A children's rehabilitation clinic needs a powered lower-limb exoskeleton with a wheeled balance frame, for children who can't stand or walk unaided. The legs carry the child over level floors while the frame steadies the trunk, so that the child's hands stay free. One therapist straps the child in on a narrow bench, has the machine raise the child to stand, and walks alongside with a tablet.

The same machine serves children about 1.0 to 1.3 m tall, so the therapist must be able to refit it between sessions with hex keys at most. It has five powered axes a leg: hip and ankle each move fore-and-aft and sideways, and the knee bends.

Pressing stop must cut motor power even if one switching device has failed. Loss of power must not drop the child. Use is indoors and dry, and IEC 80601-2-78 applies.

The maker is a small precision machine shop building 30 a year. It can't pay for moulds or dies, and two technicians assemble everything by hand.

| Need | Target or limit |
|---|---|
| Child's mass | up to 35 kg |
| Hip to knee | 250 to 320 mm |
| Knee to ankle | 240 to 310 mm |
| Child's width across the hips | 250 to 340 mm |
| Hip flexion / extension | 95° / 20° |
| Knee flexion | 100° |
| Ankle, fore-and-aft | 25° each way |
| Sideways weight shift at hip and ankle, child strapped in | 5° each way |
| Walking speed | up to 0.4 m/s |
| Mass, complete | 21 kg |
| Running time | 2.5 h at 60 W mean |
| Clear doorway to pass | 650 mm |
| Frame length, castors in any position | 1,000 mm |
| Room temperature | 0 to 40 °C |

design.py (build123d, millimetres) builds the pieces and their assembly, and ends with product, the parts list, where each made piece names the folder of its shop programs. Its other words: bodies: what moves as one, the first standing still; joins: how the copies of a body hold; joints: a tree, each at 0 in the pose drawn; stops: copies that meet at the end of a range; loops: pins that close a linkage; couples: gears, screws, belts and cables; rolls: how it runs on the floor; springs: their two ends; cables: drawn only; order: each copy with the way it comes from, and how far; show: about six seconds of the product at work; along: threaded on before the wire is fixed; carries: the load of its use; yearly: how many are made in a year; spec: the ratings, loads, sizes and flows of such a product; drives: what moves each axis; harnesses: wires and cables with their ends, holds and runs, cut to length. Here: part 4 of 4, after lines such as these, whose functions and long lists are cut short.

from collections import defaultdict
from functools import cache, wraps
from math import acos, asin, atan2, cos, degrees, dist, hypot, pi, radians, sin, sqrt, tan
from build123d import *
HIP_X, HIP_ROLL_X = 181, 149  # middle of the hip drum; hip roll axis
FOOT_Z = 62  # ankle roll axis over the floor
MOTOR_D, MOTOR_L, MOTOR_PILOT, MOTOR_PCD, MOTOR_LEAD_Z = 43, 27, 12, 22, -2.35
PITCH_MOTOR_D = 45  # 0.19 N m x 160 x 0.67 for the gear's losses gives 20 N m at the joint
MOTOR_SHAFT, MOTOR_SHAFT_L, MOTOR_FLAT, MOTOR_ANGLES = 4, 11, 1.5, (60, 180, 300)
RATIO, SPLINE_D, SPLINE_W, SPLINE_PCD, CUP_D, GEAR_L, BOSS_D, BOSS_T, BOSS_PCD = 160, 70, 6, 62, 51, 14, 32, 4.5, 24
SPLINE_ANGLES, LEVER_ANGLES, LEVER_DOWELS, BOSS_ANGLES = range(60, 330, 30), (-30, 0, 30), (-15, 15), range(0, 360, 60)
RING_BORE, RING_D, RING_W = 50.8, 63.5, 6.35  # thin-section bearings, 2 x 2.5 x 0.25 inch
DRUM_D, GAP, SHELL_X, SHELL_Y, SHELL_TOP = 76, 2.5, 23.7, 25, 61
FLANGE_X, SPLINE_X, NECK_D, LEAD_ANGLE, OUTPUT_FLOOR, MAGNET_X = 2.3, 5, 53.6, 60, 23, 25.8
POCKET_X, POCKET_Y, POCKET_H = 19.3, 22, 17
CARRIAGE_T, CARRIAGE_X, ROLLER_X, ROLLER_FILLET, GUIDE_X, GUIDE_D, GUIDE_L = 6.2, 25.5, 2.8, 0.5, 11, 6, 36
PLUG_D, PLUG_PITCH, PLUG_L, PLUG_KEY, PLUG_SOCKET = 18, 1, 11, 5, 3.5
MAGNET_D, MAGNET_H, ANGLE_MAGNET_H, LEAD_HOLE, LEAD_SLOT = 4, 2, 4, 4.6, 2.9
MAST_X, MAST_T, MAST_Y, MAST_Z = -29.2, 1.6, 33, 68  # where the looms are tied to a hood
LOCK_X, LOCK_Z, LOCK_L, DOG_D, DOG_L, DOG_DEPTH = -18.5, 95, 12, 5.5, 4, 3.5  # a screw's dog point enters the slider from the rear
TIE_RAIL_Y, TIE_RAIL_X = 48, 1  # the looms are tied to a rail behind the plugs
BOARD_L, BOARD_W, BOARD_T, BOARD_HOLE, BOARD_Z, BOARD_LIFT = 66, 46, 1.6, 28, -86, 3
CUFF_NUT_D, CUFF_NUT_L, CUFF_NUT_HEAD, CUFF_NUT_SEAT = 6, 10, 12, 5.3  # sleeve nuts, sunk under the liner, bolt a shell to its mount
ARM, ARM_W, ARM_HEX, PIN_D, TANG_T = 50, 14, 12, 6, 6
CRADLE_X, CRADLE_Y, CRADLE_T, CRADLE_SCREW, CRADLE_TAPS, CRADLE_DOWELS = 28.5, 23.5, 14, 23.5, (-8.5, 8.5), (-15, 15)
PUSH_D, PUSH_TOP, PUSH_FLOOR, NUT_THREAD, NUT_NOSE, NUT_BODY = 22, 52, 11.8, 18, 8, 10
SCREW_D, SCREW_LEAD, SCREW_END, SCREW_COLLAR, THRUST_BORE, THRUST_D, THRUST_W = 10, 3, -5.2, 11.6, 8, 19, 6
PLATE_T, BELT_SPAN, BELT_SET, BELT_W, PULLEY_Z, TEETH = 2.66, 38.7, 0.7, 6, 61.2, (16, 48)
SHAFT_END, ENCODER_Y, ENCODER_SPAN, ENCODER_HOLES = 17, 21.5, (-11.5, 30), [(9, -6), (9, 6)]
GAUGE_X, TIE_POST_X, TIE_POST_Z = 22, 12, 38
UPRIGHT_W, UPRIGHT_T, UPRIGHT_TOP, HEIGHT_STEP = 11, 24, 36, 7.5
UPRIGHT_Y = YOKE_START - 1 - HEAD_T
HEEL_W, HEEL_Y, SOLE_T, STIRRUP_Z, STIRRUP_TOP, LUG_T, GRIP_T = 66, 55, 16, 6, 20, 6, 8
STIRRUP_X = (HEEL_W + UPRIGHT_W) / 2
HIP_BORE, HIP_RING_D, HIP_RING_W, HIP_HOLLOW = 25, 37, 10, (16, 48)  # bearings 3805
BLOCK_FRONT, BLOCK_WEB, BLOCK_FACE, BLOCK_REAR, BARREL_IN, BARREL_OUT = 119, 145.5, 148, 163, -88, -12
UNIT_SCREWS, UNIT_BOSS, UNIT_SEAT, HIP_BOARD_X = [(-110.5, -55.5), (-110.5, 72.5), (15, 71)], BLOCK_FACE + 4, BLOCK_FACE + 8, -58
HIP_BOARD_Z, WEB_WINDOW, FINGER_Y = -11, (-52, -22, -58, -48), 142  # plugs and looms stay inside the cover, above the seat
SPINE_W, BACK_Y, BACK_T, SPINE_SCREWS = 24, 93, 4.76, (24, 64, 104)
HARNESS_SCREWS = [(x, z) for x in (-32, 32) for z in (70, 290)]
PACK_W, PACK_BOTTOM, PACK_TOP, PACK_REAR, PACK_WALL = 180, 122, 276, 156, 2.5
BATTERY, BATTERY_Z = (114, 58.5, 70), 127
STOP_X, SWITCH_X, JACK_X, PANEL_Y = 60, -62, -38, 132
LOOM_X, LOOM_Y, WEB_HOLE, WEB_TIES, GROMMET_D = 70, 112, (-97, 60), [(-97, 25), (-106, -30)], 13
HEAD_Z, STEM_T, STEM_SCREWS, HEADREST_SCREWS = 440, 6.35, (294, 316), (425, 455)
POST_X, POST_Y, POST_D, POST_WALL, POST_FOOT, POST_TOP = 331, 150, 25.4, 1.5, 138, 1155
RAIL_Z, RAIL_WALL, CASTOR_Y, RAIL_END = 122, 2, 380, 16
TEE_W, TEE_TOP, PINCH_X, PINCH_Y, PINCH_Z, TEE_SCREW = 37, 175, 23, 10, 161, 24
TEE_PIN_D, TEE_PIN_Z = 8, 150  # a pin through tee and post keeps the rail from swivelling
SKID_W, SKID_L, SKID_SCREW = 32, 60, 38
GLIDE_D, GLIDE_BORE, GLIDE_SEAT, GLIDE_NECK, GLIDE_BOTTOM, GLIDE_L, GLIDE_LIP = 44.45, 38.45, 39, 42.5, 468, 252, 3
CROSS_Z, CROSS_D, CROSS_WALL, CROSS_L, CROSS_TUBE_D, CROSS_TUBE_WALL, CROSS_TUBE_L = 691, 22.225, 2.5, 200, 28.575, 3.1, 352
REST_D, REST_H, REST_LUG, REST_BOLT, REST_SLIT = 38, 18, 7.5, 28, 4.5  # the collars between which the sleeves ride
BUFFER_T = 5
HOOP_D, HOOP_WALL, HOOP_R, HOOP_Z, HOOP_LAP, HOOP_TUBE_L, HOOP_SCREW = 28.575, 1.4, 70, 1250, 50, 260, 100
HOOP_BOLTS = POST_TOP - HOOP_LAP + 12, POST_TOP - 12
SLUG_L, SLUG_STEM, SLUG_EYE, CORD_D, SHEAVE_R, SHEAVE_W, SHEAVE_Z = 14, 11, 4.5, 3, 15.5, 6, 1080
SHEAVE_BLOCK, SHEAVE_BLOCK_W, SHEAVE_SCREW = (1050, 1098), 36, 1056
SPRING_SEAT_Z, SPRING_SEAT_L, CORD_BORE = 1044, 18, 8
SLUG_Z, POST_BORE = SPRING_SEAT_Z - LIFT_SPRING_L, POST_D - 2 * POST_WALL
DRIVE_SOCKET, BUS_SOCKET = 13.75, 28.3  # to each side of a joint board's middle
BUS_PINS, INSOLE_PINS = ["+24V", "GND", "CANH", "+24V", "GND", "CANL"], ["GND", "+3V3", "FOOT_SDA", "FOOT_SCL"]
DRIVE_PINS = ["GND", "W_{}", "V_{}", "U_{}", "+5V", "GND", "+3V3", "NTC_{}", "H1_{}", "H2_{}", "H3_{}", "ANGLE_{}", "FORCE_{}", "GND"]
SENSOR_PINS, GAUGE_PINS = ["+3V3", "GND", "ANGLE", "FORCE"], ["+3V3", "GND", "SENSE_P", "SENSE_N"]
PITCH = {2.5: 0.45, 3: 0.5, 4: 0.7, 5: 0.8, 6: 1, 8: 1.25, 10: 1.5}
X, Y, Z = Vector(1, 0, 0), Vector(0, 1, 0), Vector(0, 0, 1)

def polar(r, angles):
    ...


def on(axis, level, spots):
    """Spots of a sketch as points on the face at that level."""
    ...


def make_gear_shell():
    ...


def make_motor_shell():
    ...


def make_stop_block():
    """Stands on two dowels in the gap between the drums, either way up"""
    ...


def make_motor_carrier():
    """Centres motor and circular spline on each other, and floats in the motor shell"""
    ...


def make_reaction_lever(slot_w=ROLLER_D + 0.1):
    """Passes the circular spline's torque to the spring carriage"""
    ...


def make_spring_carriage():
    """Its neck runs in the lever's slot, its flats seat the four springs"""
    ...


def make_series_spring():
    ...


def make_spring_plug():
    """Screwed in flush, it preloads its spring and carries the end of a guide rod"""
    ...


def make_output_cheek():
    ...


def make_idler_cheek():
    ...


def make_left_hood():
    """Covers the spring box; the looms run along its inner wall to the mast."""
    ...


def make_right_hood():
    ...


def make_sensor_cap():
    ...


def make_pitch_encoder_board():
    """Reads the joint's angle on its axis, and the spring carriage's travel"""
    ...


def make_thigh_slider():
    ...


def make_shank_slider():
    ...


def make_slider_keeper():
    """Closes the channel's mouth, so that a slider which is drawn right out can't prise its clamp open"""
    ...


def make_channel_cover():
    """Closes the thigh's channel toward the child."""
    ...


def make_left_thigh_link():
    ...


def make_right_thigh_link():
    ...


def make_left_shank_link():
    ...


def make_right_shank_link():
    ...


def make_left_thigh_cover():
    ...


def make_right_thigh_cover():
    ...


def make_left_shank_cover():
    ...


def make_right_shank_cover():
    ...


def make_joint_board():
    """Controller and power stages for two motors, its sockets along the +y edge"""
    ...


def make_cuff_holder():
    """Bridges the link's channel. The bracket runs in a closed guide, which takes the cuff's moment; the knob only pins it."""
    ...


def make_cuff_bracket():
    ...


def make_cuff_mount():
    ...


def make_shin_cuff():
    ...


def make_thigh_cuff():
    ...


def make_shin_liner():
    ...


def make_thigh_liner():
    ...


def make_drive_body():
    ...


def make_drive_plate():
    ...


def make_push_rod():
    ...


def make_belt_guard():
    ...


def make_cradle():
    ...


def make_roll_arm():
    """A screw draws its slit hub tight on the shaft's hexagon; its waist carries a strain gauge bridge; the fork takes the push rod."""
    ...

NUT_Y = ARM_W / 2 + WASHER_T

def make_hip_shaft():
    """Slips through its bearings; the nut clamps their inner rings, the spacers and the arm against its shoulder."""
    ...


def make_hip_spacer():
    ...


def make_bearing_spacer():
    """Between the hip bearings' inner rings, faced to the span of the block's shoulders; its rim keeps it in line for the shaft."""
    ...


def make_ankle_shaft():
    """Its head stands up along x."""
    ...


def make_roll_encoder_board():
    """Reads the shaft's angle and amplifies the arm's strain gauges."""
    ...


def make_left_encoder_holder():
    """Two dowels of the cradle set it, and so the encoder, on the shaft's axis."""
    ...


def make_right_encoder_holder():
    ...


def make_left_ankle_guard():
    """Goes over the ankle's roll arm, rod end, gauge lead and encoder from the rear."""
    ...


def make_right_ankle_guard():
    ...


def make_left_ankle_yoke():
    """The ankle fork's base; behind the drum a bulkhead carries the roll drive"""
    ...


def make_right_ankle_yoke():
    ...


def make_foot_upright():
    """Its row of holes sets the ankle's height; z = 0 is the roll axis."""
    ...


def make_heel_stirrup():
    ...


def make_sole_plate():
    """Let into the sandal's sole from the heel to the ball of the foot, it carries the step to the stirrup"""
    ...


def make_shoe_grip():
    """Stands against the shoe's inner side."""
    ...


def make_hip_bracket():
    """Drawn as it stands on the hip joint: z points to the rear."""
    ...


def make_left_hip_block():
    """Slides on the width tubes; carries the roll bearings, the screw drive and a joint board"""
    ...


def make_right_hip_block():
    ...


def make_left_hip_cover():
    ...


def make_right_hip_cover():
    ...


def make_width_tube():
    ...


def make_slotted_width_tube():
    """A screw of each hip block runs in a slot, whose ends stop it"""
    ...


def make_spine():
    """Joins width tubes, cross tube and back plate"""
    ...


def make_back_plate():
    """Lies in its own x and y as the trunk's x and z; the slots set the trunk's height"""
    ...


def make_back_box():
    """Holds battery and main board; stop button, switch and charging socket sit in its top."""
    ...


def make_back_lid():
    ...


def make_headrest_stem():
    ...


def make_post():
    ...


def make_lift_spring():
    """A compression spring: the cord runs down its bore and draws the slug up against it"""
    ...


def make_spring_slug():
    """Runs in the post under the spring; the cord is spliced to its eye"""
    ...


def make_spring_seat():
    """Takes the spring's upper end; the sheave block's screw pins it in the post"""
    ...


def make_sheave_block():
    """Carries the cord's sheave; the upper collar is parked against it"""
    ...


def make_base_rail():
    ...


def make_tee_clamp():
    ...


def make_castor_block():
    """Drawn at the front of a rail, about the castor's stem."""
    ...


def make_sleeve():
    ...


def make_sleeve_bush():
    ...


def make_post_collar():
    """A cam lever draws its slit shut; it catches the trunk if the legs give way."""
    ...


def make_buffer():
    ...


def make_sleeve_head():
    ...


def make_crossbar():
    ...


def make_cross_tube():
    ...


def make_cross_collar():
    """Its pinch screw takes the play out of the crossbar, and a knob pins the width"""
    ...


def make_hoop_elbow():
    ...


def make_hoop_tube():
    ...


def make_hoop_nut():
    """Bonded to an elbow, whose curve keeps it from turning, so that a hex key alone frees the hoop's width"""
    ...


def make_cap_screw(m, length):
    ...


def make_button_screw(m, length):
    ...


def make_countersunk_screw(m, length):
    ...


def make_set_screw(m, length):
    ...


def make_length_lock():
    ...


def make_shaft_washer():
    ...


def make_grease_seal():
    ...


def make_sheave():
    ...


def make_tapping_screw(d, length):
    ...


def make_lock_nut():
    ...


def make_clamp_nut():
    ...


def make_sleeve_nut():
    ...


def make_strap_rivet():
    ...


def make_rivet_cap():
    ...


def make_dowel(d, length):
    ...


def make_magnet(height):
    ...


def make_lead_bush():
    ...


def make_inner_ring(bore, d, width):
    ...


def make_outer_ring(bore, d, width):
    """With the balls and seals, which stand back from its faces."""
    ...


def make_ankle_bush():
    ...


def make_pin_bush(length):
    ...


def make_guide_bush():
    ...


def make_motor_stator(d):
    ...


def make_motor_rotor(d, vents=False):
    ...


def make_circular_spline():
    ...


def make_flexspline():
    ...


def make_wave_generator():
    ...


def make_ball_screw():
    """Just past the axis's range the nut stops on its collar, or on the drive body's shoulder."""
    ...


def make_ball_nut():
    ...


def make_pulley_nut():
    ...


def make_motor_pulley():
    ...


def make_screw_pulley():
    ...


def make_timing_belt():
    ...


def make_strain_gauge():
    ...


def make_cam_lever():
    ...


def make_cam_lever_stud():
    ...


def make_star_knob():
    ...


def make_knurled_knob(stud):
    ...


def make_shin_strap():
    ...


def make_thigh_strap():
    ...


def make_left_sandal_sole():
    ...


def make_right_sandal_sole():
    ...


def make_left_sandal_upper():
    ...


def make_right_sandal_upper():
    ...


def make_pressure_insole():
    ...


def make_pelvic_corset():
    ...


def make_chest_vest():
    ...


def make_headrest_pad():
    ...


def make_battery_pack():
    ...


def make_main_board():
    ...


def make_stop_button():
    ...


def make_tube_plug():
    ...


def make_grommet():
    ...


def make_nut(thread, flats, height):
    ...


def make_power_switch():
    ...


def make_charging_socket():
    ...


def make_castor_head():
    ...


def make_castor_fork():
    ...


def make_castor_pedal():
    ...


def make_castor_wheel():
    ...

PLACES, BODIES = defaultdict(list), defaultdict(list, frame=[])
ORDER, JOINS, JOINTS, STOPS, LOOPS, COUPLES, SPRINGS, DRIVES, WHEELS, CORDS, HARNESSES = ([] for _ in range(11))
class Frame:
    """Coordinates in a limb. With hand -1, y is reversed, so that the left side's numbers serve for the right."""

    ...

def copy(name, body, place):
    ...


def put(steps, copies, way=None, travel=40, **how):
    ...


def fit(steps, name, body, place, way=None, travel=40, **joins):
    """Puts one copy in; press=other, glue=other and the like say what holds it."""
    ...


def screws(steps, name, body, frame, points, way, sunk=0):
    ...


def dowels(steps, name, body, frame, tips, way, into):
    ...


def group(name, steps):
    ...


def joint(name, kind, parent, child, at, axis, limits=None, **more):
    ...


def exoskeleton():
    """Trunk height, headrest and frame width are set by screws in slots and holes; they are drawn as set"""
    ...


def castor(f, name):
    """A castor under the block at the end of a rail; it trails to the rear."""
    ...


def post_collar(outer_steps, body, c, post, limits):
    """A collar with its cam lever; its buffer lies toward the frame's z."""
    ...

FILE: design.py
def frame_side(side, hand):
    f, steps = Frame(Pos(hand * POST_X, POST_Y, 0) * Rot(0, 0, 90 - 90 * hand), hand), []
    fit(steps, "Base rail", "frame", f.moved(z=RAIL_Z).place)
    tee = fit(steps, "Tee clamp", "frame", f.place, Y, 410)
    screws(steps, "Button screw M5x35", "frame", f, [(0, y, RAIL_Z - 17) for y in (-TEE_SCREW, TEE_SCREW)], -Z)
    for end, turn in (("front", 0), ("rear", 180)):
        b = Frame(Pos(f.point()) * Rot(0, 0, turn) * Pos(0, -CASTOR_Y, 0))
        fit(steps, "Castor block", "frame", b.place, b.way(-Y), 50)
        screws(steps, "Set screw M5x30, thread lock", "frame", b, [(0, SKID_SCREW, RAIL_Z + POST_D / 2 - RAIL_WALL - 30.17)], -Z)  # pins one wall, and jacks the other tight
        put(steps, castor(b, f"{side} {end} castor"), -Z)
    post = fit(steps, "Post", "frame", Pos(f.point()), Z, clamp=tee)
    dowels(steps, "Dowel 8x35", "frame", f, [(0, 1 - TEE_W / 2, TEE_PIN_Z)], Y, tee)
    screws(steps, "Cap screw M5x20, thread lock", "frame", Frame(f.place), [(PINCH_X, -PINCH_Y, PINCH_Z)], -Y)
    collar, buffer = post_collar(steps, f"{side} post collar", f.moved(z=GLIDE_BOTTOM - GLIDE_LIP - BUFFER_T - REST_H / 2), post, (LIFT[0], 0))
    STOPS.append({"joint": f"{side} post collar", "at": LIFT[0], "between": [collar, tee]})
    return group(f"{side} frame side", steps), buffer, post

def counterbalance(steps, side, hand, post, bush):
    """The cord runs from the spring in the post over a sheave, and down behind the post to the sleeve's head.

    The lift lock is parked under the sheave. Before the child is strapped in or taken out it is slid down onto the sleeve and clamped"""
    f, wheel, slug, lock = Frame(Pos(hand * POST_X, POST_Y, 0)), f"{side} sheave", f"{side} spring slug", f"{side} lift lock"
    parked = Frame(f.place * Rot(0, 0, 90 - 90 * hand), hand).moved(z=SHEAVE_BLOCK[0] - REST_H / 2, rx=180)
    collar, buffer = post_collar(steps, lock, parked, post, (-LIFT[1], 0))
    fit(steps, "Spring slug", slug, f.moved(z=SLUG_Z).place, Z, POST_TOP + 30 - SLUG_Z)
    spring = fit(steps, "Lift spring", "frame", f.at((0, 0, SPRING_SEAT_Z), -Z), Z, POST_TOP + 10 - SLUG_Z)
    fit(steps, "Spring seat", "frame", f.moved(z=SPRING_SEAT_Z).place, Z, 120)
    block = fit(steps, "Sheave block", "frame", f.place, Z, 110)
    screws(steps, "Button screw M5x12, thread lock", "frame", f, [(0, -SHEAVE_BLOCK_W / 2, SHEAVE_SCREW)], -Y)
    SPRINGS.append({"copy": spring, "from": ["frame", f.point(z=SPRING_SEAT_Z)], "to": [slug, f.point(z=SLUG_Z)]})
    joint(slug, "slide", "frame", slug, f.point(z=SLUG_Z - SLUG_L / 2), Z, (-LIFT[1], -LIFT[0]))
    STOPS.extend([{"joint": lock, "at": 0, "between": [collar, block]}, {"joint": lock, "at": -LIFT[1], "between": [buffer, bush]}])
    fit(steps, "Sheave", wheel, f.at((0, SHEAVE_R, SHEAVE_Z), X), Y)
    dowels(steps, "Dowel 5x36", "frame", f, [(-SHEAVE_BLOCK_W / 2, SHEAVE_R, SHEAVE_Z)], X, block)
    joint(wheel, "hinge", "frame", wheel, f.point(0, SHEAVE_R, SHEAVE_Z), X)
    COUPLES.append({"follows": slug, "drive": "lift", "ratio": -1, "cable": True})
    over = [["frame", f.point(0, SHEAVE_R - y * SHEAVE_R, SHEAVE_Z + z * SHEAVE_R), (0, z, y)] for y, z in ((1, 0), (0, 1), (-1, 0))]
    CORDS.append({"d": CORD_D, "finish": "black fabric", "through": [[slug, f.point(z=SLUG_Z + SLUG_STEM), Z], *over, ["trunk", f.point(0, 2 * SHEAVE_R, CROSS_Z + 2.5), -Z]]})
    return buffer


def hoop(steps):
    f, bow, feet = Frame(Pos(0, POST_Y, 0)), [], [(x, z) for x in (-POST_X, POST_X) for z in HOOP_BOLTS]
    fit(bow, "Hoop tube", "frame", f.moved(z=HOOP_Z).place)
    for hand in (1, -1):
        elbow = fit(bow, "Hoop elbow", "frame", f.moved(rz=90 - 90 * hand).place, hand * X, 100)
        fit(bow, "Hoop nut", "frame", f.moved(hand * HOOP_SCREW, 0, HOOP_Z).place, Y, 10, glue=elbow)
    screws(bow, "Button screw M5x35", "frame", f, on("y", -HOOP_D / 2, [(x, HOOP_Z) for x in (-HOOP_SCREW, HOOP_SCREW)]), -Y)
    put(steps, group("hoop", bow), Z, 60)
    screws(steps, "Button screw M5x35", "frame", f, on("y", -HOOP_D / 2, feet), -Y)
    put(steps, [copy("Lock nut M5", "frame", f.at(p, Y)) for p in on("y", HOOP_D / 2, feet)], Y, 10)


LIFT = TEE_TOP + REST_H + BUFFER_T + GLIDE_LIP - GLIDE_BOTTOM, SHEAVE_BLOCK[0] - REST_H - BUFFER_T - GLIDE_BOTTOM - GLIDE_L - GLIDE_LIP
SIDES = [frame_side(side, hand) for side, hand in (("left", 1), ("right", -1))]
WORN, PACK, LEGS, BUSHES = exoskeleton()
LAST = []
put(LAST, SIDES[0][0])
put(LAST, WORN, Z, 765)
put(LAST, SIDES[1][0], -Z, 765)  # both sides stand, and the exoskeleton is lowered onto their posts
LOCK_BUFFERS = [counterbalance(LAST, side, hand, SIDES[k][2], BUSHES[2 * k + 1]) for k, (side, hand) in enumerate((("left", 1), ("right", -1)))]
hoop(LAST)
ORDER += LAST
# The legs carry the trunk up the posts from the collars. Each range is given with the others as set; moved together, collars, sleeves and locks run through all of LIFT
joint("lift", "slide", "frame", "trunk", (POST_X, POST_Y, CROSS_Z), Z, (0, LIFT[1]), holds_by="load")
STOPS += [{"joint": "lift", "at": 0, "between": [BUSHES[0], SIDES[0][1]]}, {"joint": "lift", "at": LIFT[1], "between": [BUSHES[1], LOCK_BUFFERS[0]]}]


def from_the_frame_out(body="frame"):
    return [j for first in JOINTS if first["on"] == body for j in (first, *from_the_frame_out(first["moves"]))]


# ---- Wiring
# Battery, 22.2 V 20 A: XT60 lead to the main board's 20 A blade fuse. Charging socket, 25.2 V 1.5 A: through a diode and a 2 A fuse.
# Logic rail, 22.2 V 1 A: through the power switch to the main board's converters and, through a contact of the stop button for each, to both cut-offs.
# Drive rail, 22.2 V, 7.5 A a leg and 13 A for two seconds: through a soft switch and a 30 A relay in series, both read back, and a 10 A blade fuse a leg;
# then by the bus looms (two AWG20 and two 6 A contacts a pole) to the hip, thigh and shank boards, with the leg's twisted CAN pair. Every node has a quartz clock.
# Each joint board makes 5 V for the motors' Hall sensors and 3.3 V for encoder boards, strain gauges and insole. Its two bridges give 16 A for two seconds,
# and hold each motor's mean square current to its rating: 5.3 A for a pitch motor, 3.2 A for a roll motor. The motors are shut in, so a thermistor lies in each
# winding: from 75 C the controller ends a crouch or a walk, and it takes the current back to nothing at 95 C.
# Hip board: hip roll and hip pitch looms. Thigh board: knee loom. Shank board: ankle pitch and ankle roll looms, insole lead.
# A drive's loom reaches its motor and its encoder board; a gauge's lead goes to its roll encoder board. There are no friction brakes or fans:
# with the power off or the stop button down, a normally closed relay for each leg, on the main board behind the leg's fuse, shorts its rail through a resistor,
# and the motors let the child down slowly. These relays' coils are fed by one contact of the button and switched by the other, so either lets both relays close.
PHASE_CORES, HALL_CORES = [(4, "red"), (3, "black"), (2, "white")], [(5, "green"), (6, "blue"), (9, "yellow"), (10, "brown"), (11, "grey"), (8, "pink")]
ENCODER_CORES = [(7, "orange"), (14, "black"), (12, "violet"), (13, "white")]
BUS_WIRES, CAN_CORES = [(1, "red"), (2, "black"), (4, "red"), (5, "black")], [(3, "yellow"), (6, "green")]


def plug(board, ref, **more):
    return {"board": board, "ref": ref, "keyed": "numbered sleeves", **more}


def tie(to, f, at, along):
    return {"tie": to, "at": f.point(*at), "along": f.way(along)}


def lead(unit, f, at, out, row):
    return {"on": unit, "by": "lead", "at": f.point(*at), "out": f.way(out), "row": f.way(row), "pitch": 0.3}


def led(f, *points):
    return [f.point(*p) for p in points]


def braided(*via):
    return {"via": list(via), "cover": "braid"}


def to_board(rail, *via, end="board", tail=18.4):
    """A braided run to a joint board's plug, by way of its tie on the cover's rail if there is one."""
    return [run for hold in rail for run in (braided(*via, hold), [hold, tail, end])] or [braided(*via, end)]


def harness(name, ends, holds, runs, wires, **more):
    HARNESSES.append({"name": name.capitalize(), "ends": ends, "holds": holds, "runs": runs, "wires": wires, **more})


def drive_net(socket, pin):
    return DRIVE_PINS[pin - 1].format("A" if socket["ref"] == "J3" else "B")


def drive_wires(socket, amps):
    phases = [[drive_net(socket, pin), f"board.{pin}", f"motor.{k}", f"AWG22 PTFE {colour}", amps] for k, (pin, colour) in enumerate(PHASE_CORES, 1)]
    net = lambda name, pin: name if name in DRIVE_PINS else f"{drive_net(socket, pin)}>{name}"
    return phases + [[net(SENSOR_PINS[k - 1], pin), f"board.{pin}", f"sensor.{k}", f"AWG26 PTFE {colour}", 0.02] for k, (pin, colour) in enumerate(ENCODER_CORES, 1)]


def hall_wires(socket):
    return [[drive_net(socket, pin), f"board.{pin}", f"motor.{k}", f"AWG26 PTFE {colour}", 0.02] for k, (pin, colour) in enumerate(HALL_CORES, 4)]


def bus_wires(suffix=""):
    nets = {pin: f"{net}{suffix}>{net}" if suffix and net != "GND" else net for pin, net in enumerate(BUS_PINS, 1)}
    pair = {"kind": "2xAWG26 PTFE twisted pair flex cable", "d": 1.8, "from": "upper", "to": "lower", "cores": [[nets[pin], str(pin), str(pin), colour, 0.03] for pin, colour in CAN_CORES]}
    return dict(wires=[[nets[pin], f"upper.{pin}", f"lower.{pin}", f"AWG20 PTFE {colour}", 5] for pin, colour in BUS_WIRES], cables=[pair])


def hall_cable(socket):
    cores = [[drive_net(socket, pin), str(pin), str(k), colour, 0.02] for k, (pin, colour) in enumerate(HALL_CORES, 4)]
    return [{"kind": "6xAWG26 PTFE flex cable", "d": 2.5, "from": "board", "to": "motor", "cores": cores}]


def sensor_cable(nets):
    cores = [[net, str(k), str(k), colour, 0.01] for k, (net, colour) in enumerate(zip(nets, ("black", "red", "blue", "yellow")), 1)]
    return [{"kind": "4xAWG32 PTFE flex cable", "d": 1.5, "from": "board", "to": "sensor", "cores": cores}]


def pitch_loom(name, unit, socket, rail, *loop, leaves=Y, **tail):
    """Laid along the spring box before the hood goes on; then tied to its mast, and led in a loop to the joint board."""
    f, out = unit["frame"], Vector(0, -sin(radians(LEAD_ANGLE)), cos(radians(LEAD_ANGLE)))
    harness(name, {"board": dict(socket, fitted_in_place=True), "sensor": plug(unit["board"], "J1", after=unit["board"], fitted_in_place=True), "motor": lead(unit["stator"], f, out * PITCH_MOTOR_D / 2 + X * (FLANGE_X + MOTOR_LEAD_Z), out, X)},
            {"mast": dict(tie(unit["hood"], f, (MAST_X + 2.6, MAST_Y, 60), leaves), after=unit["hood"]), **rail},
            [["motor", 135, *led(f, (0, -25, 14.5), (0, -31, 25), (-5, -31, 39), (-21, -30, 48), (-26.1, -20, 51), (-26.1, 18, 56)), "mast"],
             ["sensor", 134, *led(f, (26, -1, 61.5), (20, -7, 62.5), (14, -24, 62.5), (4, -31, 58), (-21, -30, 56), (-26.1, -20, 57), (-26.1, 18, 59)), "mast"],
             *to_board(rail, "mast", *loop, **tail)], drive_wires(socket, 5.3), cables=hall_cable(socket), after=unit["last"])


def roll_loom(name, unit, socket, rail, to_motor, *loop):
    f, m, pad_ = unit["frame"], unit["motor"], unit["pad"]
    harness(name, {"board": socket, "sensor": plug(unit["board"], "J1"), "motor": lead(unit["stator"], m, (MOTOR_D / 2, 0, MOTOR_LEAD_Z), X, Y)},
            {"post": tie(unit["holder"], f, (TIE_POST_X, CRADLE_Y - 2.6, TIE_POST_Z), Z), **rail},
            [braided("motor", *to_motor, "post"), braided("sensor", 62, *led(f, (38, 18, 3), (34, 18, 14), (16, 20, 20)), "post"), *to_board(rail, "post", *loop)], drive_wires(socket, 3.2) + hall_wires(socket), after=unit["last"])
    harness(f"{name} gauge", {"board": plug(unit["board"], "J2"), "sensor": lead(unit["gauge"], pad_, (-6, 0, 0.8), (-1, 0, 0.5), Y)}, {},
            [["sensor", 62, *led(f, (0, 1, 15), (-13, 2, 10), (-20, 10, 2)), "board"]], [], cables=sensor_cable(GAUGE_PINS), after=unit["last"])


def wire_leg(leg):
    side, hip, knee, ankle = leg["side"], leg["hip"], leg["knee"], leg["ankle"]
    u, t, s, h, k, a, shoe = (leg[name]["frame"] for name in ("hip_unit", "thigh", "shank", "hip", "knee", "ankle", "shoe"))
    bus_in, first, second, bus_out = ("J1", "J3", "J4", "J2")[::u.hand]  # from the trunk's end of a joint board
    at = lambda name, ref: plug(leg[name]["board"], ref, after=leg[name].get("cover", leg["hip_roll"]["last"]))
    mast = lambda unit, along, **when: {"mast": dict(tie(unit["hood"], unit["frame"], (MAST_X - MAST_T - 2.4, MAST_Y, MAST_Z), along), **when)}
    b = u.moved(-HIP_ROLL_X)

    def rail(name, ref):
        box, z = leg[name], {bus_in: BUS_SOCKET, first: DRIVE_SOCKET, "J5": 0, second: -DRIVE_SOCKET, bus_out: -BUS_SOCKET}[ref]
        return {f"{name} rail": dict(tie(box["cover"], box["frame"], (box["rail"] + (2.5 if z else 1.3), TIE_RAIL_Y, BOARD_Z + z), Y), after=box["cover"])}

    def finger(x):
        return {"finger": dict(tie(leg["hip_unit"]["block"], u, (HIP_BOARD_X + x, FINGER_Y, WEB_WINDOW[2] + 2.7), Y), after=leg["hip_roll"]["last"])}

    harness(f"{side} trunk bus", {"upper": plug(PACK["board"], "J2" if u.hand > 0 else "J3"), "lower": plug(leg["hip_unit"]["board"], bus_in)},
            {"box": tie(PACK["box"], b, (LOOM_X, LOOM_Y + 7, PACK_BOTTOM + 24), -Z), **{name: tie(leg["hip_unit"]["block"], u, (x, BLOCK_FACE + 2.3, z), -Z) for name, (x, z) in zip(("web", "foot"), WEB_TIES)}},
            [braided("upper", 140 + 10 * u.hand, *led(b, (40, 126, 228), (66, 122, 216), (LOOM_X, 120, 170)), "box"),
             braided("box", 165, *led(b, (LOOM_X, LOOM_Y, 110), (64, 112, 76)), *led(u, (WEB_HOLE[0], 138, WEB_HOLE[1]), (WEB_HOLE[0], 155, WEB_HOLE[1] - 4), (WEB_HOLE[0], 153, 40)), "web"),
             braided("web", 57, "foot"), ["foot", 52, *led(u, (-104, 152, -47), (-95, 156, -55)), "lower"]], **bus_wires("_" + side[0].upper()), after=PACK["battery"])
    r = leg["hip_roll"]["frame"]
    roll_loom(f"{side} hip roll", leg["hip_roll"], at("hip_unit", first), {}, [92, *led(r, (-21, 3, 88), (-22, 16, 70), (-2, 21, 57))],
              116, *led(r, (-3, 19, 43), (-28, 14, 49)), *led(u, (-66, 186, -48), (-70, 170, -55)))
    high = finger(DRIVE_SOCKET)
    pitch_loom(f"{side} hip pitch", hip, at("hip_unit", second), high, 121, *led(u, (4, 78, -48), (-18, 96, -50), (-40, 118, -52)), leaves=(0, 1, 1), tail=24)
    high, low = finger(BUS_SOCKET), rail("thigh", bus_in)
    harness(f"{side} hip bus", {"upper": at("hip_unit", bus_out), "lower": at("thigh", bus_in)}, {**high, **mast(hip, (0, 1, -1)), **low},
            [*to_board(high, "mast", 100, *led(u, (-3, 90, -26), (-22, 114, -51)), end="upper", tail=24),
             *to_board(low, "mast", 198, *led(t, (-33, 62, -62), (-16, 70, -90), (16, 76, -88), (22, 80, -64), (2, 70, -58)), end="lower")], **bus_wires())
    pitch_loom(f"{side} knee", knee, at("thigh", second), rail("thigh", second), 200, *led(t, (-34, 70, -200), (-26, 104, -160), (-14, 84, -108)))
    high, low = rail("thigh", bus_out), rail("shank", bus_in)
    harness(f"{side} knee bus", {"upper": at("thigh", bus_out), "lower": at("shank", bus_in)}, {**high, **mast(knee, (0, -0.3, -1)), **low},
            [*to_board(high, "mast", 175, *led(t, (-36, 66, -172), (-20, 88, -160), (-12, 72, -122)), end="upper"),
             *to_board(low, "mast", 180, *led(s, (-34, 28, 20), (-30, 62, -22), (-14, 72, -54)), end="lower")], **bus_wires())
    pitch_loom(f"{side} ankle pitch", ankle, at("shank", second), rail("shank", second), 195, *led(s, (-32, 62, -172), (-42, 92, -145), (-32, 88, -108), (-8, 66, -99)))
    r = leg["ankle_roll"]["frame"]
    roll_loom(f"{side} ankle roll", leg["ankle_roll"], at("shank", first), rail("shank", first), [78, *led(r, (17, 22, 87), (11, 21, 72))],
              340, *led(s, (-44, 110, -175), (-48, 140, -120), (-36, 128, -70), (-18, 96, -66), (-3, 66, -71)))
    high = rail("shank", "J5")
    harness(f"{side} insole", {"board": at("shank", "J5"), "sensor": lead(leg["shoe"]["insole"], shoe, (25, -52.5, SOLE_T + 3.4), (1, 0, 0.1), Y)},
            {"upright": tie(leg["shoe"]["upright"], shoe, (STIRRUP_X, UPRIGHT_Y - UPRIGHT_T - 1.3, FOOT_Z + 3.5 * HEIGHT_STEP), Z), **mast(ankle, (0, 0.5, 1), after=leg["shank"]["cover"]), **high},
            [braided("sensor", 100, *led(shoe, (40, -51, 21), (47, -38, 27), (46, -24, 56)), "upright"), braided("upright", 122, *led(a, (-48, -14, 15), (-42, 6, 40)), "mast"),
             *to_board(high, "mast", 185, *led(s, (-46, 60, -140), (-52, 84, -105), (-32, 84, -82), (-7, 64, -86)), tail=24)], [], cables=sensor_cable(INSOLE_PINS), after=leg["shoe"]["upright"])


def wire_back_box():
    t, top, after = PACK["frame"], PACK_TOP, PACK["battery"]

    def pair(name, ref, end, length, points, size, amps, *wires):
        harness(name, {"board": {"board": PACK["board"], "ref": ref}, "unit": end}, {}, [["unit", length, *led(t, *points), "board"]],
                [[net, f"board.{pin}", f"unit.{k}", f"{size} silicone {colour}", amps] for k, (net, pin, colour) in enumerate(wires, 1)], after=after)

    def lugs(unit, x, depth, pitch):
        return {"on": PACK[unit], "by": "solder", "at": t.point(x, PANEL_Y, top - depth), "out": -Z, "row": X, "pitch": pitch}

    cells = {"on": PACK["battery"], "by": "XT60", "at": t.point(30, 129, BATTERY_Z + BATTERY[2]), "out": Z, "row": X}
    pair("battery lead", "J1", cells, 130, [(20, 136, 234), (-15, 146, 238), (-46, 148, 222)], "AWG14", 20, ("GND", 1, "black"), ("VBAT", 2, "red"))
    pair("switch lead", "J4", lugs("switch", SWITCH_X, 17, 7), 55, [(-62, 138, 244), (-62, 130, 230)], "AWG22", 0.3, ("VLOGIC", 1, "red"), ("VON", 3, "orange"))
    pair("charging lead", "J5", lugs("socket", JACK_X, 13, 4), 48, [(-42, 134, 250), (-58, 126, 250)], "AWG22", 1.5, ("CHARGE", 1, "red"), ("GND", 2, "black"))
    pair("stop button lead", "J6", lugs("stop", STOP_X, 34, 4), 80, [(50, 136, 232), (16, 130, 250)], "AWG22", 0.1, ("VON", 1, "orange"), ("COIL", 4, "yellow"), ("VON", 2, "brown"), ("GATE", 3, "green"))


for parts in LEGS:
    wire_leg(parts)
wire_back_box()

RED, RED_PAINT, BRIGHT_PAINT, BLACK, WEBBING = "#b03a30 anodised aluminium", "#b8423a paint", "#c4202c paint", "#202326 anodised aluminium", "#17191c fabric"
AL, AL_HARD, STEEL = "aluminium 6061-T6", "aluminium 7075-T6", "alloy steel 42CrMo4"


def made(material, finish, *names, **more):
    return {name: {"folder": name.split(",")[0].lower().replace(" ", "_"), "material": material, "finish": finish, **more} for name in names}


def bought(name, material, finish, grams, *threads, **more):
    return {"bought": name, "material": material, "finish": finish, "grams": grams, **({"threads": list(threads)} if threads else {}), **more}


def thread(d, start, way, length, male=False, pitch=None):
    return {"male": male, "d": d, "pitch": pitch or PITCH[d], "from": start, "to": Vector(start) + way * length}


def rings(name, sold_as, outer, inner):
    return {f"{name} {ring} ring": bought(sold_as, "bearing steel", "ground steel", grams) for ring, grams in (("outer", outer), ("inner", inner))}


STANDARDS = {"Cap screw": "ISO4762", "Button screw": "ISO7380", "Countersunk screw": "ISO10642", "Set screw": "ISO4026", "Tapping screw": "TAPPING", "Lock nut": "ISO7040", "Dowel": "ISO2338"}
MOTOR = "flat brushless motor 43 x 27, 24 V 70 W, 0.13 N m, 4860 rpm, Hall sensors, 10 kOhm NTC in the winding"
PITCH_MOTOR = "flat brushless motor 45 x 27, open rotor, 24 V 100 W, 0.19 N m, 5200 rpm, Hall sensors, 10 kOhm NTC in the winding"
REDUCER = "strain wave reducer, short cup component set 20, 160 to 1, 28 N m"
BALL_SCREW = "ball screw and nut 10 x 3, thread 50 long, with journal and end collar, 2.8 kN"
CAM_LEVER, SANDAL = "quick-release cam lever M6 x 20", "orthopaedic sandal EU 29"
CASTOR = "swivel castor 75 x 25, stem M10 x 25, brake, 60 kg"
MOTOR_THREADS = [thread(3, p, -Z, 5) for p in on("z", 0, polar(MOTOR_PCD / 2, MOTOR_ANGLES))]
HARNESS_THREADS = [thread(5, (x, BACK_Y - BACK_T, z), -Y, 9) for x, z in HARNESS_SCREWS]


def stride(front, rear, roll):
    """One step: the rear leg swings through with its knee bent, and lands as the front one."""
    def pose(side, hip, knee, ankle, out):
        return {f"{side} hip pitch": hip, f"{side} knee": knee, f"{side} ankle pitch": ankle, f"{side} hip roll": out, f"{side} ankle roll": -out}
    return [{"move": {**pose(front, 24, 35, 11, 3), **pose(rear, 0, 0, 0, 0), "lift": 8, "roll": roll - 110}, "seconds": 0.8},
            {"move": {**pose(front, 21, 10, -9, 1), **pose(rear, -10, 10, 18, 1), "lift": 0, "roll": roll}, "seconds": 0.8}]


AT_REST = {f"{side} {axis}": 0 for side in ("left", "right") for axis in ("hip roll", "hip pitch", "knee", "ankle pitch", "ankle roll")}

def copies(name, part):
    return [place * part for place in PLACES[name]]


if __name__ == "__main__":
    assembly = Compound(children=[
        *copies("Base rail", make_base_rail()),  # Base rail
        *copies("Tee clamp", make_tee_clamp()),  # Tee clamp
        *copies("Button screw M5x35", make_button_screw(5, 35)),  # Button screw M5x35
        *copies("Castor block", make_castor_block()),  # Castor block
        *copies("Set screw M5x30, thread lock", make_set_screw(5, 30)),  # Set screw M5x30, thread lock
        *copies("Castor head", make_castor_head()),  # Castor head
        *copies("Castor fork", make_castor_fork()),  # Castor fork
        *copies("Castor pedal", make_castor_pedal()),  # Castor pedal
        *copies("Castor wheel", make_castor_wheel()),  # Castor wheel
        *copies("Post", make_post()),  # Post
        *copies("Lift spring", make_lift_spring()),  # Lift spring
        *copies("Dowel 8x35", make_dowel(TEE_PIN_D, TEE_W - 2)),  # Dowel 8x35
        *copies("Spring seat", make_spring_seat()),  # Spring seat
        *copies("Spring slug", make_spring_slug()),  # Spring slug
        *copies("Sheave block", make_sheave_block()),  # Sheave block
        *copies("Sheave", make_sheave()),  # Sheave
        *copies("Dowel 5x36", make_dowel(5, 36)),  # Dowel 5x36
        *copies("Buffer", make_buffer()),  # Buffer
        *copies("Cap screw M5x20, thread lock", make_cap_screw(5, 20)),  # Cap screw M5x20, thread lock
        *copies("Post collar", make_post_collar()),  # Post collar
        *copies("Cam lever stud", make_cam_lever_stud()),  # Cam lever stud
        *copies("Cam lever", make_cam_lever()),  # Cam lever
        *copies("Clamp nut", make_clamp_nut()),  # Clamp nut
        *copies("Spine", make_spine()),  # Spine
        *copies("Slotted width tube", make_slotted_width_tube()),  # Slotted width tube
        *copies("Width tube", make_width_tube()),  # Width tube
        *copies("Tube plug", make_tube_plug()),  # Tube plug
        *copies("Cross tube", make_cross_tube()),  # Cross tube
        *copies("Set screw M5x6, thread lock", make_set_screw(5, 6)),  # Set screw M5x6, thread lock
        *copies("Cap screw M6x45", make_cap_screw(6, 45)),  # Cap screw M6x45
        *copies("Motor carrier", make_motor_carrier()),  # Motor carrier
        *copies("Lead bush", make_lead_bush()),  # Lead bush
        *copies("Lever dowel 4x6", make_dowel(4, 6)),  # Lever dowel 4x6
        *copies("Pitch motor stator", make_motor_stator(PITCH_MOTOR_D)),  # Pitch motor stator
        *copies("Pitch motor rotor", make_motor_rotor(PITCH_MOTOR_D, True)),  # Pitch motor rotor
        *copies("Motor stator", make_motor_stator(MOTOR_D)),  # Motor stator
        *copies("Motor rotor", make_motor_rotor(MOTOR_D)),  # Motor rotor
        *copies("Countersunk screw M3x6, thread lock", make_countersunk_screw(3, 6)),  # Countersunk screw M3x6, thread lock
        *copies("Wave generator", make_wave_generator()),  # Wave generator
        *copies("Flexspline", make_flexspline()),  # Flexspline
        *copies("Circular spline", make_circular_spline()),  # Circular spline
        *copies("Countersunk screw M3x8", make_countersunk_screw(3, 8)),  # Countersunk screw M3x8
        *copies("Countersunk screw M3x8, thread lock", make_countersunk_screw(3, 8)),  # Countersunk screw M3x8, thread lock
        *copies("Reaction lever", make_reaction_lever()),  # Reaction lever
        *copies("Countersunk screw M3x12, thread lock", make_countersunk_screw(3, 12)),  # Countersunk screw M3x12, thread lock
        *copies("Grease seal", make_grease_seal()),  # Grease seal
        *copies("Countersunk screw M3x12", make_countersunk_screw(3, 12)),  # Countersunk screw M3x12
        *copies("Spring carriage", make_spring_carriage()),  # Spring carriage
        *copies("Carriage magnet", make_magnet(MAGNET_H)),  # Carriage magnet
        *copies("Motor shell", make_motor_shell()),  # Motor shell
        *copies("Joint bearing outer ring", make_outer_ring(RING_BORE, RING_D, RING_W)),  # Joint bearing outer ring
        *copies("Joint bearing inner ring", make_inner_ring(RING_BORE, RING_D, RING_W)),  # Joint bearing inner ring
        *copies("Cap screw M3x6", make_cap_screw(3, 6)),  # Cap screw M3x6
        *copies("Dowel 3x8", make_dowel(3, 8)),  # Dowel 3x8
        *copies("Series spring", make_series_spring()),  # Series spring
        *copies("Gear shell", make_gear_shell()),  # Gear shell
        *copies("Cap screw M3x30", make_cap_screw(3, 30)),  # Cap screw M3x30
        *copies("Guide rod", make_dowel(GUIDE_D, GUIDE_L)),  # Guide rod
        *copies("Spring plug, thread lock", make_spring_plug()),  # Spring plug, thread lock
        *copies("Left thigh link", make_left_thigh_link()),  # Left thigh link
        *copies("Right thigh link", make_right_thigh_link()),  # Right thigh link
        *copies("Stop dowel 4x12", make_dowel(4, 12)),  # Stop dowel 4x12
        *copies("Stop block", make_stop_block()),  # Stop block
        *copies("Hip bracket", make_hip_bracket()),  # Hip bracket
        *copies("Dowel 4x10", make_dowel(4, 10)),  # Dowel 4x10
        *copies("Button screw M4x12, thread lock", make_button_screw(4, 12)),  # Button screw M4x12, thread lock
        *copies("Idler cheek", make_idler_cheek()),  # Idler cheek
        *copies("Countersunk screw M5x12, thread lock", make_countersunk_screw(5, 12)),  # Countersunk screw M5x12, thread lock
        *copies("Output cheek", make_output_cheek()),  # Output cheek
        *copies("Output dowel 4x8", make_dowel(4, 8)),  # Output dowel 4x8
        *copies("Countersunk screw M5x16, thread lock", make_countersunk_screw(5, 16)),  # Countersunk screw M5x16, thread lock
        *copies("Cap screw M4x8, thread lock", make_cap_screw(4, 8)),  # Cap screw M4x8, thread lock
        *copies("Angle magnet", make_magnet(ANGLE_MAGNET_H)),  # Angle magnet
        *copies("Left shank link", make_left_shank_link()),  # Left shank link
        *copies("Right shank link", make_right_shank_link()),  # Right shank link
        *copies("Thigh slider", make_thigh_slider()),  # Thigh slider
        *copies("Shank slider", make_shank_slider()),  # Shank slider
        *copies("Length lock", make_length_lock()),  # Length lock
        *copies("Left ankle yoke", make_left_ankle_yoke()),  # Left ankle yoke
        *copies("Ankle bush", make_ankle_bush()),  # Ankle bush
        *copies("Ankle shaft", make_ankle_shaft()),  # Ankle shaft
        *copies("Push rod", make_push_rod()),  # Push rod
        *copies("Rod bush", make_pin_bush(TANG_T)),  # Rod bush
        *copies("Guide bush", make_guide_bush()),  # Guide bush
        *copies("Trunnion bush", make_pin_bush(4)),  # Trunnion bush
        *copies("Ball screw", make_ball_screw()),  # Ball screw
        *copies("Ball nut, thread lock", make_ball_nut()),  # Ball nut, thread lock
        *copies("Drive body", make_drive_body()),  # Drive body
        *copies("Screw bearing outer ring", make_outer_ring(THRUST_BORE, THRUST_D, THRUST_W)),  # Screw bearing outer ring
        *copies("Screw bearing inner ring", make_inner_ring(THRUST_BORE, THRUST_D, THRUST_W)),  # Screw bearing inner ring
        *copies("Drive plate", make_drive_plate()),  # Drive plate
        *copies("Button screw M3x6, thread lock", make_button_screw(3, 6)),  # Button screw M3x6, thread lock
        *copies("Motor pulley", make_motor_pulley()),  # Motor pulley
        *copies("Screw pulley", make_screw_pulley()),  # Screw pulley
        *copies("Pulley nut, thread lock", make_pulley_nut()),  # Pulley nut, thread lock
        *copies("Timing belt", make_timing_belt()),  # Timing belt
        *copies("Belt guard", make_belt_guard()),  # Belt guard
        *copies("Cap screw M3x10", make_cap_screw(3, 10)),  # Cap screw M3x10
        *copies("Cradle", make_cradle()),  # Cradle
        *copies("Dowel 6x10", make_dowel(6, 10)),  # Dowel 6x10
        *copies("Roll arm", make_roll_arm()),  # Roll arm
        *copies("Dowel 6x14", make_dowel(6, 14)),  # Dowel 6x14
        *copies("Strain gauge", make_strain_gauge()),  # Strain gauge
        *copies("Cap screw M5x55", make_cap_screw(5, 55)),  # Cap screw M5x55
        *copies("Shaft washer", make_shaft_washer()),  # Shaft washer
        *copies("Shaft nut, thread lock", make_nut(8, 13, 6.8)),  # Shaft nut, thread lock
        *copies("Cap screw M4x16, thread lock", make_cap_screw(4, 16)),  # Cap screw M4x16, thread lock
        *copies("Left encoder holder", make_left_encoder_holder()),  # Left encoder holder
        *copies("Roll encoder board", make_roll_encoder_board()),  # Roll encoder board
        *copies("Tapping screw 2.2x6.5", make_tapping_screw(2.2, 6.5)),  # Tapping screw 2.2x6.5
        *copies("Button screw M3x10", make_button_screw(3, 10)),  # Button screw M3x10
        *copies("Left ankle guard", make_left_ankle_guard()),  # Left ankle guard
        *copies("Right ankle guard", make_right_ankle_guard()),  # Right ankle guard
        *copies("Tapping screw 2.9x6.5", make_tapping_screw(2.9, 6.5)),  # Tapping screw 2.9x6.5
        *copies("Left hood", make_left_hood()),  # Left hood
        *copies("Cap screw M2.5x16", make_cap_screw(2.5, 16)),  # Cap screw M2.5x16
        *copies("Pitch encoder board", make_pitch_encoder_board()),  # Pitch encoder board
        *copies("Sensor cap", make_sensor_cap()),  # Sensor cap
        *copies("Left sandal sole", make_left_sandal_sole()),  # Left sandal sole
        *copies("Left sandal upper", make_left_sandal_upper()),  # Left sandal upper
        *copies("Pressure insole", make_pressure_insole()),  # Pressure insole
        *copies("Heel stirrup", make_heel_stirrup()),  # Heel stirrup
        *copies("Sole plate", make_sole_plate()),  # Sole plate
        *copies("Shoe grip", make_shoe_grip()),  # Shoe grip
        *copies("Button screw M5x20, thread lock", make_button_screw(5, 20)),  # Button screw M5x20, thread lock
        *copies("Foot upright", make_foot_upright()),  # Foot upright
        *copies("Cap screw M4x30", make_cap_screw(4, 30)),  # Cap screw M4x30
        *copies("Slider keeper", make_slider_keeper()),  # Slider keeper
        *copies("Joint board", make_joint_board()),  # Joint board
        *copies("Left shank cover", make_left_shank_cover()),  # Left shank cover
        *copies("Shin cuff", make_shin_cuff()),  # Shin cuff
        *copies("Cuff mount", make_cuff_mount()),  # Cuff mount
        *copies("Sleeve nut", make_sleeve_nut()),  # Sleeve nut
        *copies("Button screw M4x10, thread lock", make_button_screw(4, 10)),  # Button screw M4x10, thread lock
        *copies("Tapping screw 2.9x9.5", make_tapping_screw(2.9, 9.5)),  # Tapping screw 2.9x9.5
        *copies("Shin liner", make_shin_liner()),  # Shin liner
        *copies("Shin strap", make_shin_strap()),  # Shin strap
        *copies("Cuff holder", make_cuff_holder()),  # Cuff holder
        *copies("Cuff bracket", make_cuff_bracket()),  # Cuff bracket
        *copies("Knurled knob", make_knurled_knob(12)),  # Knurled knob
        *copies("Star knob", make_star_knob()),  # Star knob
        *copies("Hip shaft", make_hip_shaft()),  # Hip shaft
        *copies("Cap screw M5x16, thread lock", make_cap_screw(5, 16)),  # Cap screw M5x16, thread lock
        *copies("Channel cover", make_channel_cover()),  # Channel cover
        *copies("Left thigh cover", make_left_thigh_cover()),  # Left thigh cover
        *copies("Thigh cuff", make_thigh_cuff()),  # Thigh cuff
        *copies("Thigh liner", make_thigh_liner()),  # Thigh liner
        *copies("Thigh strap", make_thigh_strap()),  # Thigh strap
        *copies("Strap rivet", make_strap_rivet()),  # Strap rivet
        *copies("Rivet cap", make_rivet_cap()),  # Rivet cap
        *copies("Left hip block", make_left_hip_block()),  # Left hip block
        *copies("Hip bearing outer ring", make_outer_ring(HIP_BORE, HIP_RING_D, HIP_RING_W)),  # Hip bearing outer ring
        *copies("Hip bearing inner ring", make_inner_ring(HIP_BORE, HIP_RING_D, HIP_RING_W)),  # Hip bearing inner ring
        *copies("Grommet", make_grommet()),  # Grommet
        *copies("Cap screw M5x10, thread lock", make_cap_screw(5, 10)),  # Cap screw M5x10, thread lock
        *copies("Cap screw M5x8", make_cap_screw(5, 8)),  # Cap screw M5x8
        *copies("Bearing spacer", make_bearing_spacer()),  # Bearing spacer
        *copies("Hip spacer", make_hip_spacer()),  # Hip spacer
        *copies("Right ankle yoke", make_right_ankle_yoke()),  # Right ankle yoke
        *copies("Right encoder holder", make_right_encoder_holder()),  # Right encoder holder
        *copies("Right hood", make_right_hood()),  # Right hood
        *copies("Right sandal sole", make_right_sandal_sole()),  # Right sandal sole
        *copies("Right sandal upper", make_right_sandal_upper()),  # Right sandal upper
        *copies("Right shank cover", make_right_shank_cover()),  # Right shank cover
        *copies("Right thigh cover", make_right_thigh_cover()),  # Right thigh cover
        *copies("Right hip block", make_right_hip_block()),  # Right hip block
        *copies("Back plate", make_back_plate()),  # Back plate
        *copies("Button screw M5x12, thread lock", make_button_screw(5, 12)),  # Button screw M5x12, thread lock
        *copies("Headrest stem", make_headrest_stem()),  # Headrest stem
        *copies("Button screw M5x10, thread lock", make_button_screw(5, 10)),  # Button screw M5x10, thread lock
        *copies("Pelvic corset", make_pelvic_corset()),  # Pelvic corset
        *copies("Chest vest", make_chest_vest()),  # Chest vest
        *copies("Headrest pad", make_headrest_pad()),  # Headrest pad
        *copies("Back box", make_back_box()),  # Back box
        *copies("Stop button", make_stop_button()),  # Stop button
        *copies("Stop button nut", make_nut(16, 20, 4)),  # Stop button nut

        *copies("Power switch", make_power_switch()),  # Power switch
        *copies("Charging socket", make_charging_socket()),  # Charging socket
        *copies("Charging socket nut", make_nut(8, 13, 4)),  # Charging socket nut
        *copies("Main board", make_main_board()),  # Main board
        *copies("Battery pack", make_battery_pack()),  # Battery pack
        *copies("Left hip cover", make_left_hip_cover()),  # Left hip cover
        *copies("Right hip cover", make_right_hip_cover()),  # Right hip cover
        *copies("Back lid", make_back_lid()),  # Back lid
        *copies("Sleeve", make_sleeve()),  # Sleeve
        *copies("Sleeve bush", make_sleeve_bush()),  # Sleeve bush
        *copies("Sleeve head", make_sleeve_head()),  # Sleeve head
        *copies("Crossbar", make_crossbar()),  # Crossbar
        *copies("Cap screw M5x12, thread lock", make_cap_screw(5, 12)),  # Cap screw M5x12, thread lock
        *copies("Cap screw M6x40", make_cap_screw(6, 40)),  # Cap screw M6x40
        *copies("Cap screw M6x20", make_cap_screw(6, 20)),  # Cap screw M6x20
        *copies("Cross collar", make_cross_collar()),  # Cross collar
        *copies("Crossbar knob", make_knurled_knob(40)),  # Crossbar knob
        *copies("Hoop tube", make_hoop_tube()),  # Hoop tube
        *copies("Hoop elbow", make_hoop_elbow()),  # Hoop elbow
        *copies("Hoop nut", make_hoop_nut()),  # Hoop nut
        *copies("Lock nut M5", make_lock_nut()),  # Lock nut M5
    ])

product = {
    "name": "Paediatric lower-limb exoskeleton with wheeled frame",
    "yearly": 30,
    "pieces": {
        **made(AL_HARD, RED, "Gear shell", "Motor shell", "Output cheek", "Idler cheek", "Thigh slider", "Shank slider", "Left thigh link", "Right thigh link", "Left shank link", "Right shank link", "Hip bracket",
               "Left ankle yoke", "Right ankle yoke", "Foot upright", "Heel stirrup", "Roll arm", "Cradle", "Drive plate", "Slider keeper", "Cuff holder", "Cuff bracket"),
        **made(AL, RED, "Cuff mount", "Shoe grip", "Drive body", "Left hip block", "Right hip block"),
        **made(AL_HARD, BLACK, "Motor carrier", "Stop block", "Sole plate", "Bearing spacer", "Back plate", "Headrest stem"),
        **made(AL_HARD, RED, "Spring plug, thread lock", threads=[thread(PLUG_D, (0, 0, 0), -Z, SHELL_Y - POCKET_Y, True, PLUG_PITCH)]),
        **made(AL_HARD, "grey anodised aluminium", "Push rod", threads=[thread(NUT_THREAD, (0, 0, PUSH_TOP), -Z, NUT_NOSE + 1, pitch=1)]),
        **made(AL, BLACK, "Spine", "Hip spacer", "Base rail", "Tee clamp", "Castor block", "Sleeve", "Sleeve head", "Post collar", "Crossbar", "Cross tube", "Cross collar", "Sheave block", "Spring seat", "Hoop tube"),
        **made("aluminium 6061-T4", BLACK, "Hoop elbow"),
        **made("stainless steel 304", "polished stainless steel", "Post"),
        **made("titanium grade 2", "titanium", "Width tube", "Slotted width tube"),
        **made(STEEL, "blackened steel", "Reaction lever", "Spring carriage", "Hoop nut"),
        **made(STEEL, "blackened steel", "Hip shaft", "Ankle shaft", threads=[thread(8, (0, 0, SHAFT_END), -Z, SHAFT_END - NUT_Y, male=True)]),
        **made("spring steel", "blue paint", "Series spring"),
        **made("spring steel", "blackened steel", "Lift spring"),
        **made("acetal (POM)", "black plastic", "Sleeve bush", "Spring slug"),
        **made("PA12", BRIGHT_PAINT, "Left hood", "Right hood", "Sensor cap", "Channel cover"),
        **made("PA12", RED_PAINT, "Left thigh cover", "Right thigh cover", "Left shank cover", "Right shank cover", "Left hip cover", "Right hip cover", "Belt guard", "Left encoder holder", "Right encoder holder",
               "Left ankle guard", "Right ankle guard", "Back box", "Back lid"),
        **made("PA12", "black plastic", "Shin cuff", "Thigh cuff"),
        **made("foam", "#202226 foam", "Shin liner", "Thigh liner"),
        **made("FR4", "green plastic", "Joint board", "Main board", "Pitch encoder board", "Roll encoder board"),
        **{name: {"bought": name.split(",")[0].replace(kind, standard)} for name in PLACES for kind, standard in STANDARDS.items() if name.startswith(kind)},
        "Cap screw M2.5x16": {"bought": "ISO4762 M2.5x16", "finish": "zinc steel"},
        "Cap screw M5x20, thread lock": {"bought": "ISO4762 M5x20", "finish": "zinc steel"},
        "Clamp nut": {"bought": "ISO4032 M6"},
        "Pulley nut, thread lock": {"bought": "ISO4035 M8x1"},
        "Charging socket nut": {"bought": "ISO4035 M8x1"},
        "Carriage magnet": {"bought": "MAGNET 4x2"},
        "Angle magnet": bought("neodymium rod magnet 4 x 4, magnetised across its diameter", "neodymium", "nickel", 0.4),
        "Shaft nut, thread lock": {"bought": "ISO4032 M8"},
        "Shaft washer": {"bought": "ISO7089 M8"},
        "Grease seal": {"bought": "ORING 70x1.5"},
        "Sleeve nut": bought("sleeve nut M4 x 10, flat head 12, hexagon socket 3, steel", "mild steel S235", "zinc steel", 2.8, thread(4, (0, 0, -CUFF_NUT_L), Z, 7.5)),
        "Strap rivet": bought("speedy rivet post 3.2 x 6, flat head 9", "steel", "blackened steel", 0.4),
        "Rivet cap": bought("speedy rivet cap 9, socket 4", "steel", "blackened steel", 0.3),
        "Length lock": bought("set screw M8 x 12 with dog point and nylon patch, ISO 4028", "hardened steel, 45 HRC", "blackened steel", 3, thread(8, (0, 0, 0), -Z, LOCK_L - DOG_L - 0.5, True)),
        "Lever dowel 4x6": bought("hardened dowel pin 4 m6 x 6, steel, DIN 6325", "hardened steel, 60 HRC", "ground steel", 0.6),
        "Output dowel 4x8": bought("hardened dowel pin 4 m6 x 8, steel, ISO 8734", "hardened steel, 60 HRC", "ground steel", 0.8),
        "Stop dowel 4x12": bought("hardened dowel pin 4 m6 x 12, steel, ISO 8734", "hardened steel, 60 HRC", "ground steel", 1.2),
        "Dowel 8x35": {"bought": "ISO2338 8x35", "finish": "blackened steel"},
        "Guide rod": bought("hardened dowel pin 6 m6 x 36, steel, ISO 8734", "hardened steel, 60 HRC", "ground steel", 8),
        "Sheave": bought("acetal cord sheave 34 x 6, bore 5, for 3 mm cord", "acetal (POM)", "black plastic", 7),
        "Buffer": bought("rubber washer 38 x 26 x 5, 70 Shore A", "rubber", "black rubber", 4),
        "Lead bush": bought("silicone sleeve 4.6 x 4.2, 5 long", "silicone", "black rubber", 0.1),
        "Charging socket": {"bought": "JACK 5.5x2.1"},
        "Power switch": bought("snap-in rocker switch 21 x 15, 30 V 3 A", "PA6", "black plastic", 4),
        **rings("Joint bearing", "thin section bearing 50.8 x 63.5 x 6.35, four-point, sealed, 4 kN", 23, 16),
        **rings("Hip bearing", "double-row angular contact ball bearing 3805-2RS, 25 x 37 x 10", 21, 13),
        **rings("Screw bearing", "angular contact ball bearing 719/8, 8 x 19 x 6", 5, 2),
        "Ankle bush": bought("PTFE-lined flanged plain bearing PAF 15120", "bronze", "grey steel", 6),
        "Rod bush": bought("PTFE-lined plain bearing PAP 0606", "bronze", "grey steel", 1),
        "Trunnion bush": bought("PTFE-lined plain bearing PAP 0604", "bronze", "grey steel", 0.7),
        "Guide bush": bought("self-lubricating polymer plain bearing 22 x 24 x 30", "acetal (POM)", "#d9cf8a plastic", 3),
        "Pitch motor stator": bought(PITCH_MOTOR, "steel", "bright steel", 92, *MOTOR_THREADS),
        "Pitch motor rotor": bought(PITCH_MOTOR, "steel", "bright steel", 58),
        "Motor stator": bought(MOTOR, "steel", "bright steel", 85, *MOTOR_THREADS),
        "Motor rotor": bought(MOTOR, "steel", "bright steel", 56),
        "Circular spline": bought(REDUCER, "cast iron", "grey steel", 76, *[thread(3, p, Z, SPLINE_W) for p in on("z", 0, polar(SPLINE_PCD / 2, range(0, 360, 30)))]),
        "Flexspline": bought(REDUCER, "alloy steel", "bright steel", 24, *[thread(4, p, -Z, BOSS_T) for p in on("z", GEAR_L, polar(BOSS_PCD / 2, BOSS_ANGLES))]),
        "Wave generator": bought(REDUCER, "bearing steel", "bright steel", 36),
        "Ball screw": bought(BALL_SCREW, "bearing steel", "bright steel", 36, thread(8, (0, 0, PULLEY_Z + 8.3), -Z, 6, True, 1)),
        "Ball nut, thread lock": bought(BALL_SCREW, "bearing steel", "grey steel", 28, thread(NUT_THREAD, (0, 0, 0), -Z, NUT_NOSE - 0.5, True, 1)),
        "Motor pulley": bought("timing pulley GT2, 16 teeth, 6 mm belt, D bore 4", "aluminium", "aluminium", 2),
        "Screw pulley": bought("timing pulley GT2, 48 teeth, 6 mm belt, D bore 8", "aluminium", "aluminium", 12),
        "Timing belt": bought("timing belt GT2, 2 mm pitch, 6 wide, endless, 144 long", "rubber", "black rubber", 1.5),
        "Strain gauge": bought("strain gauge full bridge 1 kOhm, 3.3 V, sealed, with leads", "polyimide", "#c98a2a plastic", 0.2),
        "Cam lever": bought(CAM_LEVER, "aluminium", "black paint", 16),
        "Cam lever stud": bought(CAM_LEVER, "stainless steel", "bright steel", 14, thread(6, (0, 0, -21), Z, 10, True)),
        "Star knob": bought("star knob 25, M5 x 15 stud", "PA6", "black plastic", 9, thread(5, (0, 0, 0), -Z, 15, True)),
        "Knurled knob": bought("knurled knob 16, M5 x 12 stud", "PA6", "black plastic", 6, thread(5, (0, 0, 0), -Z, 12, True)),
        "Crossbar knob": bought("knurled knob 16, steel stud 5 x 40 with plain shank and M5 end", "PA6", "black plastic", 10, thread(5, (0, 0, -40), Z, 8, True)),
        "Shin strap": bought("padded hook-and-loop strap 22 wide, with adhesive hook patch", "fabric", WEBBING, 8),
        "Thigh strap": bought("padded hook-and-loop strap 38 wide, with adhesive hook patch", "fabric", WEBBING, 15),
        **{f"{side} sandal sole": bought(f"{SANDAL}, {side.lower()}", "rubber", "#2b2b2d rubber", 80) for side in ("Left", "Right")},
        **{f"{side} sandal upper": bought(f"{SANDAL}, {side.lower()}", "leather", "#94866c leather", 60) for side in ("Left", "Right")},
        "Pressure insole": bought("pressure sensor insole, 32 resistive cells, 3.3 V I2C, with lead", "foam", "#7a4a30 foam", 14),
        "Pelvic corset": bought("pelvic corset with groin straps, child's size", "fabric", WEBBING, 230, *HARNESS_THREADS[0::2]),
        "Chest vest": bought("chest harness vest with zip and buckles, child's size", "fabric", WEBBING, 200, *HARNESS_THREADS[1::2]),
        "Headrest pad": bought("upholstered headrest pad 140 x 84", "fabric", "#34363c fabric", 90, *[thread(5, (0, BACK_Y, z), -Y, 9) for z in HEADREST_SCREWS]),
        "Battery pack": bought("lithium-ion battery pack 6S3P 18650, 22.2 V 10.5 Ah, 20 A, with protection, thermistor and XT60 socket", "ABS", "blue plastic", 930),
        "Stop button": bought("emergency stop switch, 16 mm panel hole, two NC contacts 30 V 3 A", "PA6", "red plastic", 16, thread(16, (0, 0, 0), -Z, 10, True, 1)),
        "Grommet": bought("rubber grommet, bore 9.5, for a 13 hole in a 2.5 wall", "rubber", "black rubber", 0.6),
        "Tube plug": bought("ribbed end plug for tube 19 x 2", "LDPE", "black plastic", 1),
        "Stop button nut": bought("panel nut M16 x 1", "PA6", "grey plastic", 1.5, thread(16, (0, 0, 0), Z, 4, pitch=1)),
        "Castor head": bought(CASTOR, "zinc steel", "zinc steel", 45, thread(10, (0, 0, 0), Z, 25, True)),
        "Castor fork": bought(CASTOR, "PA6", "#a9b0b5 plastic", 70),
        "Castor pedal": bought(CASTOR, "PA6", "#c8401e plastic", 5),
        "Castor wheel": bought(CASTOR, "rubber", "#596066 rubber", 85),
    },
    "bodies": BODIES,
    "joins": JOINS,
    "joints": from_the_frame_out(),
    "stops": STOPS,
    "loops": LOOPS,
    "couples": COUPLES,
    "springs": SPRINGS,
    "cables": CORDS,
    "drives": DRIVES,
    "rolls": {"along": [0, -1, 0], "wheels": WHEELS},
    "harnesses": HARNESSES,
    "order": ORDER,
    "show": [*stride("left", "right", 170), *stride("right", "left", 390), *stride("left", "right", 610), stride("right", "left", 830)[0], {"move": {**AT_REST, "lift": 0}, "seconds": 0.8}],
    "carries": [{"on": [parts["shoe"]["stirrup"] for parts in LEGS], "newtons": 345}],  # a child of 35 kg stands in the shoes
    "spec": {"grams": 14000 + 7000, "volts": 22.2, "watts": 60, "run_hours": 2.5, "celsius": [0, 40]},
}
